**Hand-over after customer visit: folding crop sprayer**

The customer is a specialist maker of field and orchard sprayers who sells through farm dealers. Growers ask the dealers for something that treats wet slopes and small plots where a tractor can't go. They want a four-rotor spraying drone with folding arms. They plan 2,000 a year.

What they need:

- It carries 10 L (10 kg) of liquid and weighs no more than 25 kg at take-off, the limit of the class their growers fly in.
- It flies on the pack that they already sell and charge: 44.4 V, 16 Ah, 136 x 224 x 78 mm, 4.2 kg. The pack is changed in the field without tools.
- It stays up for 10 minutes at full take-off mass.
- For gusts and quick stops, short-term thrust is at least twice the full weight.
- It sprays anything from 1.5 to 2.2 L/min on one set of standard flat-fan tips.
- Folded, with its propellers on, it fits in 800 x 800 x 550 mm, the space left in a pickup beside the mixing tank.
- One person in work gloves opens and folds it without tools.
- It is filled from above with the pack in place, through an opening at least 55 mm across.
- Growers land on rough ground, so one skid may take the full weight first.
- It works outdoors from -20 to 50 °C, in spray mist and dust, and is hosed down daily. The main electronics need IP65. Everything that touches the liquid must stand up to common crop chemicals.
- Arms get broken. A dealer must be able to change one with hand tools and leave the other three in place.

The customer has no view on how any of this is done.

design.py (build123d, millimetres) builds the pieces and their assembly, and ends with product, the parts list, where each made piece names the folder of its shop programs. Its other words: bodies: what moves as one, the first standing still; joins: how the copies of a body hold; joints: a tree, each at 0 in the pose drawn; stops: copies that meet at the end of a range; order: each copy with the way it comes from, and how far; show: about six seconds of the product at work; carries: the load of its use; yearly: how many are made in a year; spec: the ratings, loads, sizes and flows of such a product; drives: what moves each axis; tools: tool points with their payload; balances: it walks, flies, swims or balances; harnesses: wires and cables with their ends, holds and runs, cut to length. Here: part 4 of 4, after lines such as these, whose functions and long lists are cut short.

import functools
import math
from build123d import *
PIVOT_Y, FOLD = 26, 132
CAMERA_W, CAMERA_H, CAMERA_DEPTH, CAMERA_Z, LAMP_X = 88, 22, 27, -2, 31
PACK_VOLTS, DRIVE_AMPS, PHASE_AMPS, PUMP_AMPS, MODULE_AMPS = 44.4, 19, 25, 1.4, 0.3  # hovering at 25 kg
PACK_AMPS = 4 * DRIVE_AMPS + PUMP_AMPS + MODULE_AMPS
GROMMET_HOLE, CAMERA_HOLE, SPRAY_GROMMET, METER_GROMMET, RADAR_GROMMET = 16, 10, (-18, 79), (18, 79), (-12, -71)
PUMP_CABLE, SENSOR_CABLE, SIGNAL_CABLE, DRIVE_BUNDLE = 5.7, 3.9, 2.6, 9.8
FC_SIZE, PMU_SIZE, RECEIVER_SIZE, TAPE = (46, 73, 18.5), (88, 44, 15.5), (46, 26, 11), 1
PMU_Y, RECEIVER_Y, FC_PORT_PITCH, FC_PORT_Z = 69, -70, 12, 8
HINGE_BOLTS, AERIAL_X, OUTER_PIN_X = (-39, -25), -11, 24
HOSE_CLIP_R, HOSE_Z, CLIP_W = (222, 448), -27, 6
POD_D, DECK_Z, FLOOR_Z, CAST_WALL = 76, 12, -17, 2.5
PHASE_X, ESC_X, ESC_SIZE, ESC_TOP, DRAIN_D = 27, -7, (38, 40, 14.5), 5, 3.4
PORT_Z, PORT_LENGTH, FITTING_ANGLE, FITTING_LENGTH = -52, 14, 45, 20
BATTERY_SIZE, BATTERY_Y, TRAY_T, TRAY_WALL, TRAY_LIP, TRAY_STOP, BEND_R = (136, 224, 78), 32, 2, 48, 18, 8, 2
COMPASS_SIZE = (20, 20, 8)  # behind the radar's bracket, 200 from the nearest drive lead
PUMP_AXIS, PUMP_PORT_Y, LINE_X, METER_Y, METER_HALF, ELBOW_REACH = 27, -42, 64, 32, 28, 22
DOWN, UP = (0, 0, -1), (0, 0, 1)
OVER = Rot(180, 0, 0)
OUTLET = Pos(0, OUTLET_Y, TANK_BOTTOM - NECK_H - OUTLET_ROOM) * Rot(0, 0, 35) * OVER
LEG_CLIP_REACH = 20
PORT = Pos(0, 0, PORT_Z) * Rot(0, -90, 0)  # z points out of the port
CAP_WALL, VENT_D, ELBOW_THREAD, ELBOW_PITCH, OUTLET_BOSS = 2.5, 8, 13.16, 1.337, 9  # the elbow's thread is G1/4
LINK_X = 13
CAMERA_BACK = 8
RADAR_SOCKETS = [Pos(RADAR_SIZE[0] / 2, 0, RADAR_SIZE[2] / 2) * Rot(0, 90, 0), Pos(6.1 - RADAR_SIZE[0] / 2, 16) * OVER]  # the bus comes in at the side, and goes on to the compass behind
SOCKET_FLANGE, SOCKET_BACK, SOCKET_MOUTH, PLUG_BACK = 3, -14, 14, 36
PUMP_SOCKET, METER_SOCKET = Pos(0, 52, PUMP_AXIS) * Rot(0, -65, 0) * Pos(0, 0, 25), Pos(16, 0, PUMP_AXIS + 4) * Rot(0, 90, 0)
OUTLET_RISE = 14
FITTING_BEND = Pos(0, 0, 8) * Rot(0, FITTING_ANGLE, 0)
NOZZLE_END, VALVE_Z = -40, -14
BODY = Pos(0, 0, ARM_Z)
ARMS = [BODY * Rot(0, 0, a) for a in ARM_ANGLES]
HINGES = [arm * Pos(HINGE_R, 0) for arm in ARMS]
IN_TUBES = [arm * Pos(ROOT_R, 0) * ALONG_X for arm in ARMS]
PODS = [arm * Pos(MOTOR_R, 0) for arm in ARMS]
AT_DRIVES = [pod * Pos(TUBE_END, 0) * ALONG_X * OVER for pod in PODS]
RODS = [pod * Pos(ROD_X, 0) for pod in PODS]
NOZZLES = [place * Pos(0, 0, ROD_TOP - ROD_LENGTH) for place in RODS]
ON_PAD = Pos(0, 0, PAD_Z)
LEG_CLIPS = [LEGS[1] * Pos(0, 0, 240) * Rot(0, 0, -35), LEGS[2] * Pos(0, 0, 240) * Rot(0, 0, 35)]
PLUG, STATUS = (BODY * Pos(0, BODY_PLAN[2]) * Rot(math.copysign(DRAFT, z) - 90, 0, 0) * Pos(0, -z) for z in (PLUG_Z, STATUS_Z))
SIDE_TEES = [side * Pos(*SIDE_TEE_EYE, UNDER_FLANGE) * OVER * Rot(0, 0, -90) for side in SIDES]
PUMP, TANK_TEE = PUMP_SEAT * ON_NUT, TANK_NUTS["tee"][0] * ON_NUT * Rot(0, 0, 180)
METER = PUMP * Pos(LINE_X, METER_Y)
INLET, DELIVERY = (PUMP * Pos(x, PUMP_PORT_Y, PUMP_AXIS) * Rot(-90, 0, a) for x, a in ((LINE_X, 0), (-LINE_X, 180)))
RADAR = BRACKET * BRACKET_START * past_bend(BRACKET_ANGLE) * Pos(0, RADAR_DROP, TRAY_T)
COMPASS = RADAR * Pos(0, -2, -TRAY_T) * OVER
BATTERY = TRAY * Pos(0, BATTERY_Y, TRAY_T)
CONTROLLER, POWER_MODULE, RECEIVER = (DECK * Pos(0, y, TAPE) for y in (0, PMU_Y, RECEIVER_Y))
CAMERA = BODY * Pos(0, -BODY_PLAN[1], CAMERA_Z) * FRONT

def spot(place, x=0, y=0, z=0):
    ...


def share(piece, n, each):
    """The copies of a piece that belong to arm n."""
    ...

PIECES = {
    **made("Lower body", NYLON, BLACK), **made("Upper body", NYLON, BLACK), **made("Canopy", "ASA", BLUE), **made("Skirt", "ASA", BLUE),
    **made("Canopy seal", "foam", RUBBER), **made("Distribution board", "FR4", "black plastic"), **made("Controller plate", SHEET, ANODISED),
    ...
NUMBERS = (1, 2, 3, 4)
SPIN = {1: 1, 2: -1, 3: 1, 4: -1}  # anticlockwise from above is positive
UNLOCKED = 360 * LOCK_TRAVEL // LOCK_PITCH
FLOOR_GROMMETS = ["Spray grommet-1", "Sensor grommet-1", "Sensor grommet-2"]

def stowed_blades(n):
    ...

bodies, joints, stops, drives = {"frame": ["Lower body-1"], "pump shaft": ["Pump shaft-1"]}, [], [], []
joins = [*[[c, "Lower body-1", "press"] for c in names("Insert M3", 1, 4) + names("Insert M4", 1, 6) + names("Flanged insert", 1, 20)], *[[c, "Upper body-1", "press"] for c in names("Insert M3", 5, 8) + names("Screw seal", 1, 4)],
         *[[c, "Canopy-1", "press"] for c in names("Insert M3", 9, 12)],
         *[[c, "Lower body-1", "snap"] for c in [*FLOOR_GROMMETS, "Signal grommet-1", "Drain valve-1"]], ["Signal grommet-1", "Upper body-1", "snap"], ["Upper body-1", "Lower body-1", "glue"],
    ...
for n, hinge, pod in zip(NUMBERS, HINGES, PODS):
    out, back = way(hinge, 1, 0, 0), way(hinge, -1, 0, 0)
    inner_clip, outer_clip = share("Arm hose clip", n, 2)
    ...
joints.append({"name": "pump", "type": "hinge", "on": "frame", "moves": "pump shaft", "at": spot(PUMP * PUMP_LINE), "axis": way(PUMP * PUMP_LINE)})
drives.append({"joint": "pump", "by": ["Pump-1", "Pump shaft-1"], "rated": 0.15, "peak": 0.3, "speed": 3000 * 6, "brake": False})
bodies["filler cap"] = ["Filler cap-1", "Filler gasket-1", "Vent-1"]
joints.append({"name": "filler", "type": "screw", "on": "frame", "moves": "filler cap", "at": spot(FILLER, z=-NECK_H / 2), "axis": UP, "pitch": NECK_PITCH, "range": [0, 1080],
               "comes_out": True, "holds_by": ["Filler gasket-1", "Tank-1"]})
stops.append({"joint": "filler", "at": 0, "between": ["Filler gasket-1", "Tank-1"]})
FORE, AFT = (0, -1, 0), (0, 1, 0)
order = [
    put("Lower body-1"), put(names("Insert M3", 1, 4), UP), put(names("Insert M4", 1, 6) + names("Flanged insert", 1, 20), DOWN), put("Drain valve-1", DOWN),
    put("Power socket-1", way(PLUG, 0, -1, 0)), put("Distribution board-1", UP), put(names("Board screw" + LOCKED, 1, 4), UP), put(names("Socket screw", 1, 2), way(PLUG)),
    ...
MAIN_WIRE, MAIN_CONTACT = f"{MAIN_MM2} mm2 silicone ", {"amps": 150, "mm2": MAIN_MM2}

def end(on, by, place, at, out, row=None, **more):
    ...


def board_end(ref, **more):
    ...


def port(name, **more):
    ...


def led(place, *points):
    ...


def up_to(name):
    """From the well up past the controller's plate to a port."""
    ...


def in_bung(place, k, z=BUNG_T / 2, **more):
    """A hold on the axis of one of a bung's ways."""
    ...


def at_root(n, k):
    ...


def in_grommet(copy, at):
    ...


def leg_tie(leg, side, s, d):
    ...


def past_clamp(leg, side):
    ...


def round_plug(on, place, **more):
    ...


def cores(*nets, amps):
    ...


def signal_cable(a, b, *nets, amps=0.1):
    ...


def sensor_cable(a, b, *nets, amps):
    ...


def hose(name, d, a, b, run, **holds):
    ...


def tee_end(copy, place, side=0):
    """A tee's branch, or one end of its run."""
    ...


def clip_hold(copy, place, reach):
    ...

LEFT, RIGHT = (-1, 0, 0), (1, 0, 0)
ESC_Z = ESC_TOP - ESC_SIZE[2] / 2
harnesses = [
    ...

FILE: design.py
    {"name": "Battery leads",
     "ends": {"pack": end("Battery-1", "lead", BATTERY, (0, BATTERY_SIZE[1] / 2, 44), AFT, RIGHT, pitch=11),
              "plug": end("Power socket-1", "XT90", PLUG, (0, 0, PLUG_BACK), UP, RIGHT, drawn="Battery plug-1", **MAIN_CONTACT)},  # XT90 stands for the QS9 pair
     "runs": [["pack", 125, "plug"]],
     "wires": [["GND", "pack.1", "plug.1", MAIN_WIRE + "black", PACK_AMPS], ["VBAT", "pack.2", "plug.2", MAIN_WIRE + "red", PACK_AMPS]]},
    {"name": "Power module supply", "after": "@upper body",
     "ends": {"module": end("Power module-1", "lead", POWER_MODULE, (-32, -PMU_SIZE[1] / 2, 7), FORE, RIGHT, after="Power module-1"), "board": board_end("J7", keyed="labelled")},
     "runs": [["module", 80, *led(BODY, (-31, 34, 25), (-27, 22, 10), (-20, 0, 0)), "board"]],
     "wires": [["GND", "module.1", "board.1", "AWG20 silicone black", MODULE_AMPS], ["VPMU", "module.2", "board.2", "AWG20 silicone red", MODULE_AMPS]]},
    {"name": "Controller supply", "after": "Power module-1",
     "ends": {"module": end("Power module-1", "lead", POWER_MODULE, (38, -PMU_SIZE[1] / 2, 7), FORE, UP), "controller": port("POWER")},
     "runs": [["module", 30, "controller"]],
     "wires": [[net, f"module.{k + 1}", f"controller.{k + 1}", "AWG28 " + colour, amps] for k, (net, colour, amps) in enumerate(
         [*[("+5V", "red", 0.75)] * 3, ("CANH", "yellow", 0.02), ("CANL", "green", 0.02), *[("GND", "black", 0.75)] * 3])]},
    {"name": "Link", "after": "Receiver-1",
     "ends": {"controller": end("Flight controller-1", "JST GH 5", CONTROLLER, (LINK_X, -FC_SIZE[1] / 2, FC_PORT_Z), FORE, RIGHT, keyed="labelled"),
              "receiver": end("Receiver-1", "JST GH 5", RECEIVER, (-LINK_X, RECEIVER_SIZE[1] / 2, RECEIVER_SIZE[2] / 2), AFT, RIGHT, keyed="labelled")},
     "runs": [["controller", 34, "receiver"]],
     "wires": [[net, f"controller.{a}", f"receiver.{b}", "AWG28 " + colour, amps] for net, a, b, colour, amps in cores("+5V", "SBUS", "TX>RX", "RX>TX", "GND", amps=0.9)]},
    {"name": "Camera", "after": "@camera",
     "ends": {"camera": end("Camera-1", "lead", CAMERA, (0, -CAMERA_Z, CAMERA_BACK), DOWN),
              "receiver": end("Receiver-1", "JST GH 4", RECEIVER, (-RECEIVER_SIZE[0] / 2, 0, RECEIVER_SIZE[2] / 2), LEFT, AFT, after="Receiver-1", fitted_in_place=True)},
     "runs": [["camera", 170, *led(BODY, (0, -98, 0), (0, -58, 8), (-20, -32, 10), (-30, -33, 21), (-41, -48, 29), (-42, -66, 29)), "receiver"]],
     "cables": [signal_cable("camera", "receiver", "+5V", "VIDEO", "LIGHT", "GND", amps=0.6)]},
    {"name": "Status lamp", "after": "Status lamp-1",
     "ends": {"lamp": end("Status lamp-1", "lead", STATUS, (0, 0, 0), DOWN), "controller": port("LAMP")},
     "runs": [["lamp", 165, *led(BODY, (0, 100, 8), (0, 72, 12), (4, 40, 12), (24, 4, 9)), *up_to("LAMP"), "controller"]],
     "cables": [signal_cable("lamp", "controller", "+5V", "DATA", "GND")]},
    {"name": "Aerial", "after": "Whip aerial-1",
     "ends": {"aerial": end("Whip aerial-1", "lead", HINGES[3] * OVER * ON_PAD, (AERIAL_X, 0, 0), DOWN),
              "receiver": end("Receiver-1", "U.FL", RECEIVER, (RECEIVER_SIZE[0] / 2, 0, RECEIVER_SIZE[2] / 2), RIGHT, exit=list(AFT), after="Receiver-1")},
     "holds": {"root": at_root(4, 2)},
     "runs": [["aerial", 260, *led(HINGES[3], (-22, -6, -4), (-45, -7, -6)), "root", 112, *led(BODY, (17, -22, 6), (25, -20, 16), (29, -36, 27)), "receiver"]],
     "cables": [{"kind": "coax 1.13", "d": 1.13, "from": "aerial", "to": "receiver"}]},
    {"name": "Spray", "after": "Leg hose clip-2",
     "ends": {"pump": round_plug("Pump-1", PUMP * PUMP_SOCKET, after="Cross nut-12"), "meter": round_plug("Flow meter-1", METER * METER_SOCKET, after="Cross nut-12"),
              "well": {"by": "strip", "at": spot(BODY, -9, 42, 7), "along": FORE}, "board": board_end("J6", keyed="labelled"), "controller": port("SPRAY")},
     "holds": {"low": leg_tie(3, -1, 150, PUMP_CABLE), "high": leg_tie(3, -1, 290, PUMP_CABLE), "floor": in_grommet(FLOOR_GROMMETS[0], SPRAY_GROMMET),
               "meter low": leg_tie(2, 1, 150, SENSOR_CABLE), "meter high": leg_tie(2, 1, 290, SENSOR_CABLE), "meter floor": in_grommet(FLOOR_GROMMETS[1], METER_GROMMET)},
     "runs": [["pump", 215, [-115, 120, 66], [-158, 70, 105], "low", 150, *past_clamp(3, -1), "high", 160, [-96, 66, 335], [-70, 78, 352], [-42, 78, 351], "floor", 55, *led(BODY, (-15, 66, 3)), "well"],
              ["meter", 155, [155, 85, 105], "meter low", 150, *past_clamp(2, 1), "meter high", 160, [96, 66, 335], [70, 78, 353], [40, 78, 353], "meter floor", 130,
               *led(BODY, (8, 58, 3), (-6, 32, 12), (-30, 24, 12)), *up_to("SPRAY"), "controller"],
              ["well", 55, *led(BODY, (-17, 14, 2)), "board"], ["well", 75, *led(BODY, (-20, 22, 6), (-32, 20, 10)), *up_to("SPRAY"), "controller"]],
     "cables": [{"kind": "4x0.5 cable", "d": PUMP_CABLE, "from": "pump", "to": "well",
                 "cores": [["VPUMP", "1", "1", "brown", PUMP_AMPS], ["SGND", "2", "2", "white", 0.02], ["GND", "3", "3", "blue", PUMP_AMPS], ["PULSE", "4", "4", "black", 0.02]]},
                sensor_cable("meter", "controller", "+5V", "FLOW", "GND", amps=0.02)],
     "wires": [["GND", "well.3", "board.1", "0.5 mm2 blue", PUMP_AMPS], ["VPUMP", "well.1", "board.2", "0.5 mm2 brown", PUMP_AMPS],
               ["PULSE", "well.4", "controller.4", "AWG26 black"], ["SGND", "well.2", "controller.5", "AWG26 white"]]},
    {"name": "Radar", "after": "Leg hose clip-2",
     "ends": {"radar": round_plug("Radar-1", RADAR * RADAR_SOCKETS[0], after="Cross nut-12"), "controller": port("RADAR")},
     "holds": {"low": leg_tie(4, 1, 155, SENSOR_CABLE), "high": leg_tie(4, 1, 290, SENSOR_CABLE), "floor": in_grommet(FLOOR_GROMMETS[2], RADAR_GROMMET)},
     "runs": [["radar", 180, [-105, -140, 130], [-152, -80, 125], "low", 145, *past_clamp(4, 1), "high", 160, [-96, -72, 335], [-68, -76, 353], [-36, -74, 353], "floor", 140,
               *led(BODY, (-7, -55, 0), (-12, -20, 8), (-26, -2, 9)), *up_to("RADAR"), "controller"]],
     "cables": [sensor_cable("radar", "controller", "+5V", "CANH", "CANL", "GND", amps=0.4)]},
    {"name": "Compass", "after": "@radar",
     "ends": {"compass": end("Compass-1", "lead", COMPASS, (0, 0, COMPASS_SIZE[2]), UP), "radar": round_plug("Radar-1", RADAR * RADAR_SOCKETS[1])},
     "runs": [["compass", 67, "radar"]],
     "cables": [signal_cable("compass", "radar", "+5V", "CANH", "CANL", "GND", amps=0.02)]},
    hose("Suction hose", 12, end("Outlet elbow-1", "fitting", OUTLET, (ELBOW_REACH, 0, OUTLET_BOSS + OUTLET_RISE), RIGHT), end("Flow meter-1", "fitting", METER, (0, METER_HALF, PUMP_AXIS), AFT), [91]),

    hose("Meter hose", 12, end("Flow meter-1", "fitting", METER, (0, -METER_HALF, PUMP_AXIS), FORE), end("Suction elbow-1", "fitting", INLET, (0, 0, ELBOW_REACH), UP), [24]),
    hose("Delivery hose", 8, end("Delivery elbow-1", "fitting", DELIVERY, (0, 0, ELBOW_REACH), UP), tee_end("Main tee-1", TANK_TEE), [195, [-64, 130, 84], [-56, 80, 65]]),
]
for k, s, length in ((1, 1, 330), (2, -1, 230)):
    harnesses.append(hose(f"Riser {k}", 8, tee_end("Main tee-1", TANK_TEE, -s), tee_end(f"Side tee-{k}", SIDE_TEES[k - 1]),
                          [length, [s * 88, -4, 72], [s * 134, 4, 118], [s * 157, 24, 185], "clip", 150, [s * 130, 24, 290], [s * 120, -2, 342]],
                          clip=clip_hold(f"Leg hose clip-{k}", LEG_CLIPS[k - 1], LEG_CLIP_REACH)))
for n, arm, hinge, pod in zip(NUMBERS, ARMS, HINGES, PODS):
    k, run_end = ((1, 1), (2, -1), (2, 1), (1, -1))[n - 1]
    harnesses += [
        {"name": f"Phases {n}", "after": f"Speed controller-{n}",
         "ends": {"motor": end(f"Motor stator-{n}", "lead", pod, (PHASE_X, 0, DECK_Z), DOWN, AFT, pitch=3.6), "controller": end(f"Speed controller-{n}", "solder", pod, (ESC_X + ESC_SIZE[0] / 2, 0, ESC_Z - 3), RIGHT, AFT, pitch=4)},
         "runs": [["motor", 25, "controller"]],
         "wires": [[f"{phase}{n}", f"motor.{pin}", f"controller.{pin}", "AWG10 PTFE " + colour, PHASE_AMPS] for pin, phase, colour in zip("123", "UVW", ("yellow", "blue", "black"))]},
        {"name": f"Drive {n}", "after": f"Pivot nut-{n}",
         "ends": {"drive": end(f"Speed controller-{n}", "lead", pod, (ESC_X - ESC_SIZE[0] / 2, 6, ESC_Z), LEFT, AFT), "board": board_end(f"J{n + 1}", after=f"@whole arm {n}", keyed="labelled"), "controller": port(f"M{n}")},
         "holds": {"tip": in_bung(AT_DRIVES[n - 1], 0, by=f"Single bung-{n + 2}"), "root": at_root(n, 0), "block": in_bung(IN_TUBES[n - 1], 0, 36)},
         "runs": [{"via": ["drive", 19.2, "tip"], "cover": "shrink"}, {"via": ["tip", 618, *led(hinge, (55, 7, 0), (0, 7, 0), (HINGE_BOLTS[0], 7, 0)), "block"], "cover": "braid"},
                  {"via": ["block", 33.1, "root"], "cover": "shrink"}, ["root", 40, *led(arm, (41, 3, 9)), "board"], ["root", (57, 65)[n % 2], *up_to(f"M{n}"), "controller"]],
         "wires": [["GND", "drive.6", "board.1", "AWG12 silicone black", DRIVE_AMPS], ["VBAT", "drive.7", "board.2", "AWG12 silicone red", DRIVE_AMPS]],
         "cables": [signal_cable("drive", "controller", f"PULSE{n}", "GND", "CANH", "CANL", "GND")]},
        hose(f"Arm hose {n}", 6, tee_end(f"Side tee-{k}", SIDE_TEES[k - 1], run_end), end(f"Rod fitting-{n}", "fitting", RODS[n - 1] * PORT * Pos(0, 0, PORT_LENGTH) * FITTING_BEND, (0, 0, FITTING_LENGTH), UP),
             [178 if n < 3 else 167, *led(arm, (100, 0, -39), (140, 0, -37)), "inner", 235, *led(hinge, (0, 7, -32)), "outer", 238, *led(pod, (-70, 0, HOSE_Z))],  # slack under the fold, so that the arm can swing
             **{name: clip_hold(copy, arm * Pos(r, 0) * Rot(0, 90, 0), -HOSE_Z) for name, copy, r in zip(("inner", "outer"), share("Arm hose clip", n, 2), HOSE_CLIP_R)})]
    if n > 2:
        harnesses.append({"name": f"GNSS {n}", "after": f"Satellite antenna-{n - 2}",
                          "ends": {"antenna": end(f"Satellite antenna-{n - 2}", "lead", hinge * ON_PAD, (AERIAL_X, 0, 0), DOWN), "controller": port(f"GNSS {n}", fitted_in_place=True)},
                          "holds": {"root": at_root(n, 1)},
                          "runs": [["antenna", 262, *led(hinge, (-24, -7, 3), (-45, -7, 2)), "root", (58, 66)[n - 3], *up_to(f"GNSS {n}"), "controller"]],
                          "cables": [signal_cable("antenna", "controller", "+5V", "CANH", "CANL", "GND")]})


def every(joint, value):
    return {f"{joint} {n}": value for n in NUMBERS}


ALL_STOWED = {name: angle for n in NUMBERS for name, angle in stowed_blades(n).items()}
product = {
    "name": "Agricultural spraying quadcopter drone, 10 L, with folding arms",
    "yearly": 2000,
    "pieces": PIECES, "bodies": bodies, "joins": joins, "joints": joints, "stops": stops, "drives": drives, "order": order, "harnesses": harnesses,
    "balances": True,
    "tools": [{"on": "Tank-1", "at": [0, 0, 180], "payload_kg": 10}],
    "carries": [{"on": ["Tank-1"], "newtons": 100}],
    "show": [{"move": {**{f"rotor {n}": 1440 * SPIN[n] for n in NUMBERS}, "pump": 1440}, "seconds": 3, "steady": True},
             {"move": {**ALL_STOWED, **every("lock", UNLOCKED)}, "seconds": 0.7}, {"move": every("fold", FOLD), "seconds": 1.1}, {"move": every("fold", 0), "seconds": 1.1},
             {"move": {**dict.fromkeys(ALL_STOWED, 0), **every("lock", 0)}, "seconds": 0.7}],
    "spec": {"grams": 15000,  # 25 kg at take-off, less 10 kg of liquid
             "volts": 44.4, "watts": 3400, "run_hours": 0.17, "ip": 65, "use": "outdoor", "celsius": [-20, 50], "rpm": 3400,  # IP65 holds for the body; arms and drives drain
             "loads": [{"on": f"Motor mount-{n}", "newtons": 150, "way": UP, "at": spot(pod, z=DECK_Z)} for n, pod in zip(NUMBERS, PODS)],  # full thrust
             "flows": [{"of": "water", "bar": 3.5, "in": spot(RODS[0] * PORT * Pos(0, 0, PORT_LENGTH) * FITTING_BEND, z=FITTING_LENGTH - 2), "out": spot(NOZZLES[0], z=NOZZLE_END - 3), "bore": 3}]},
}
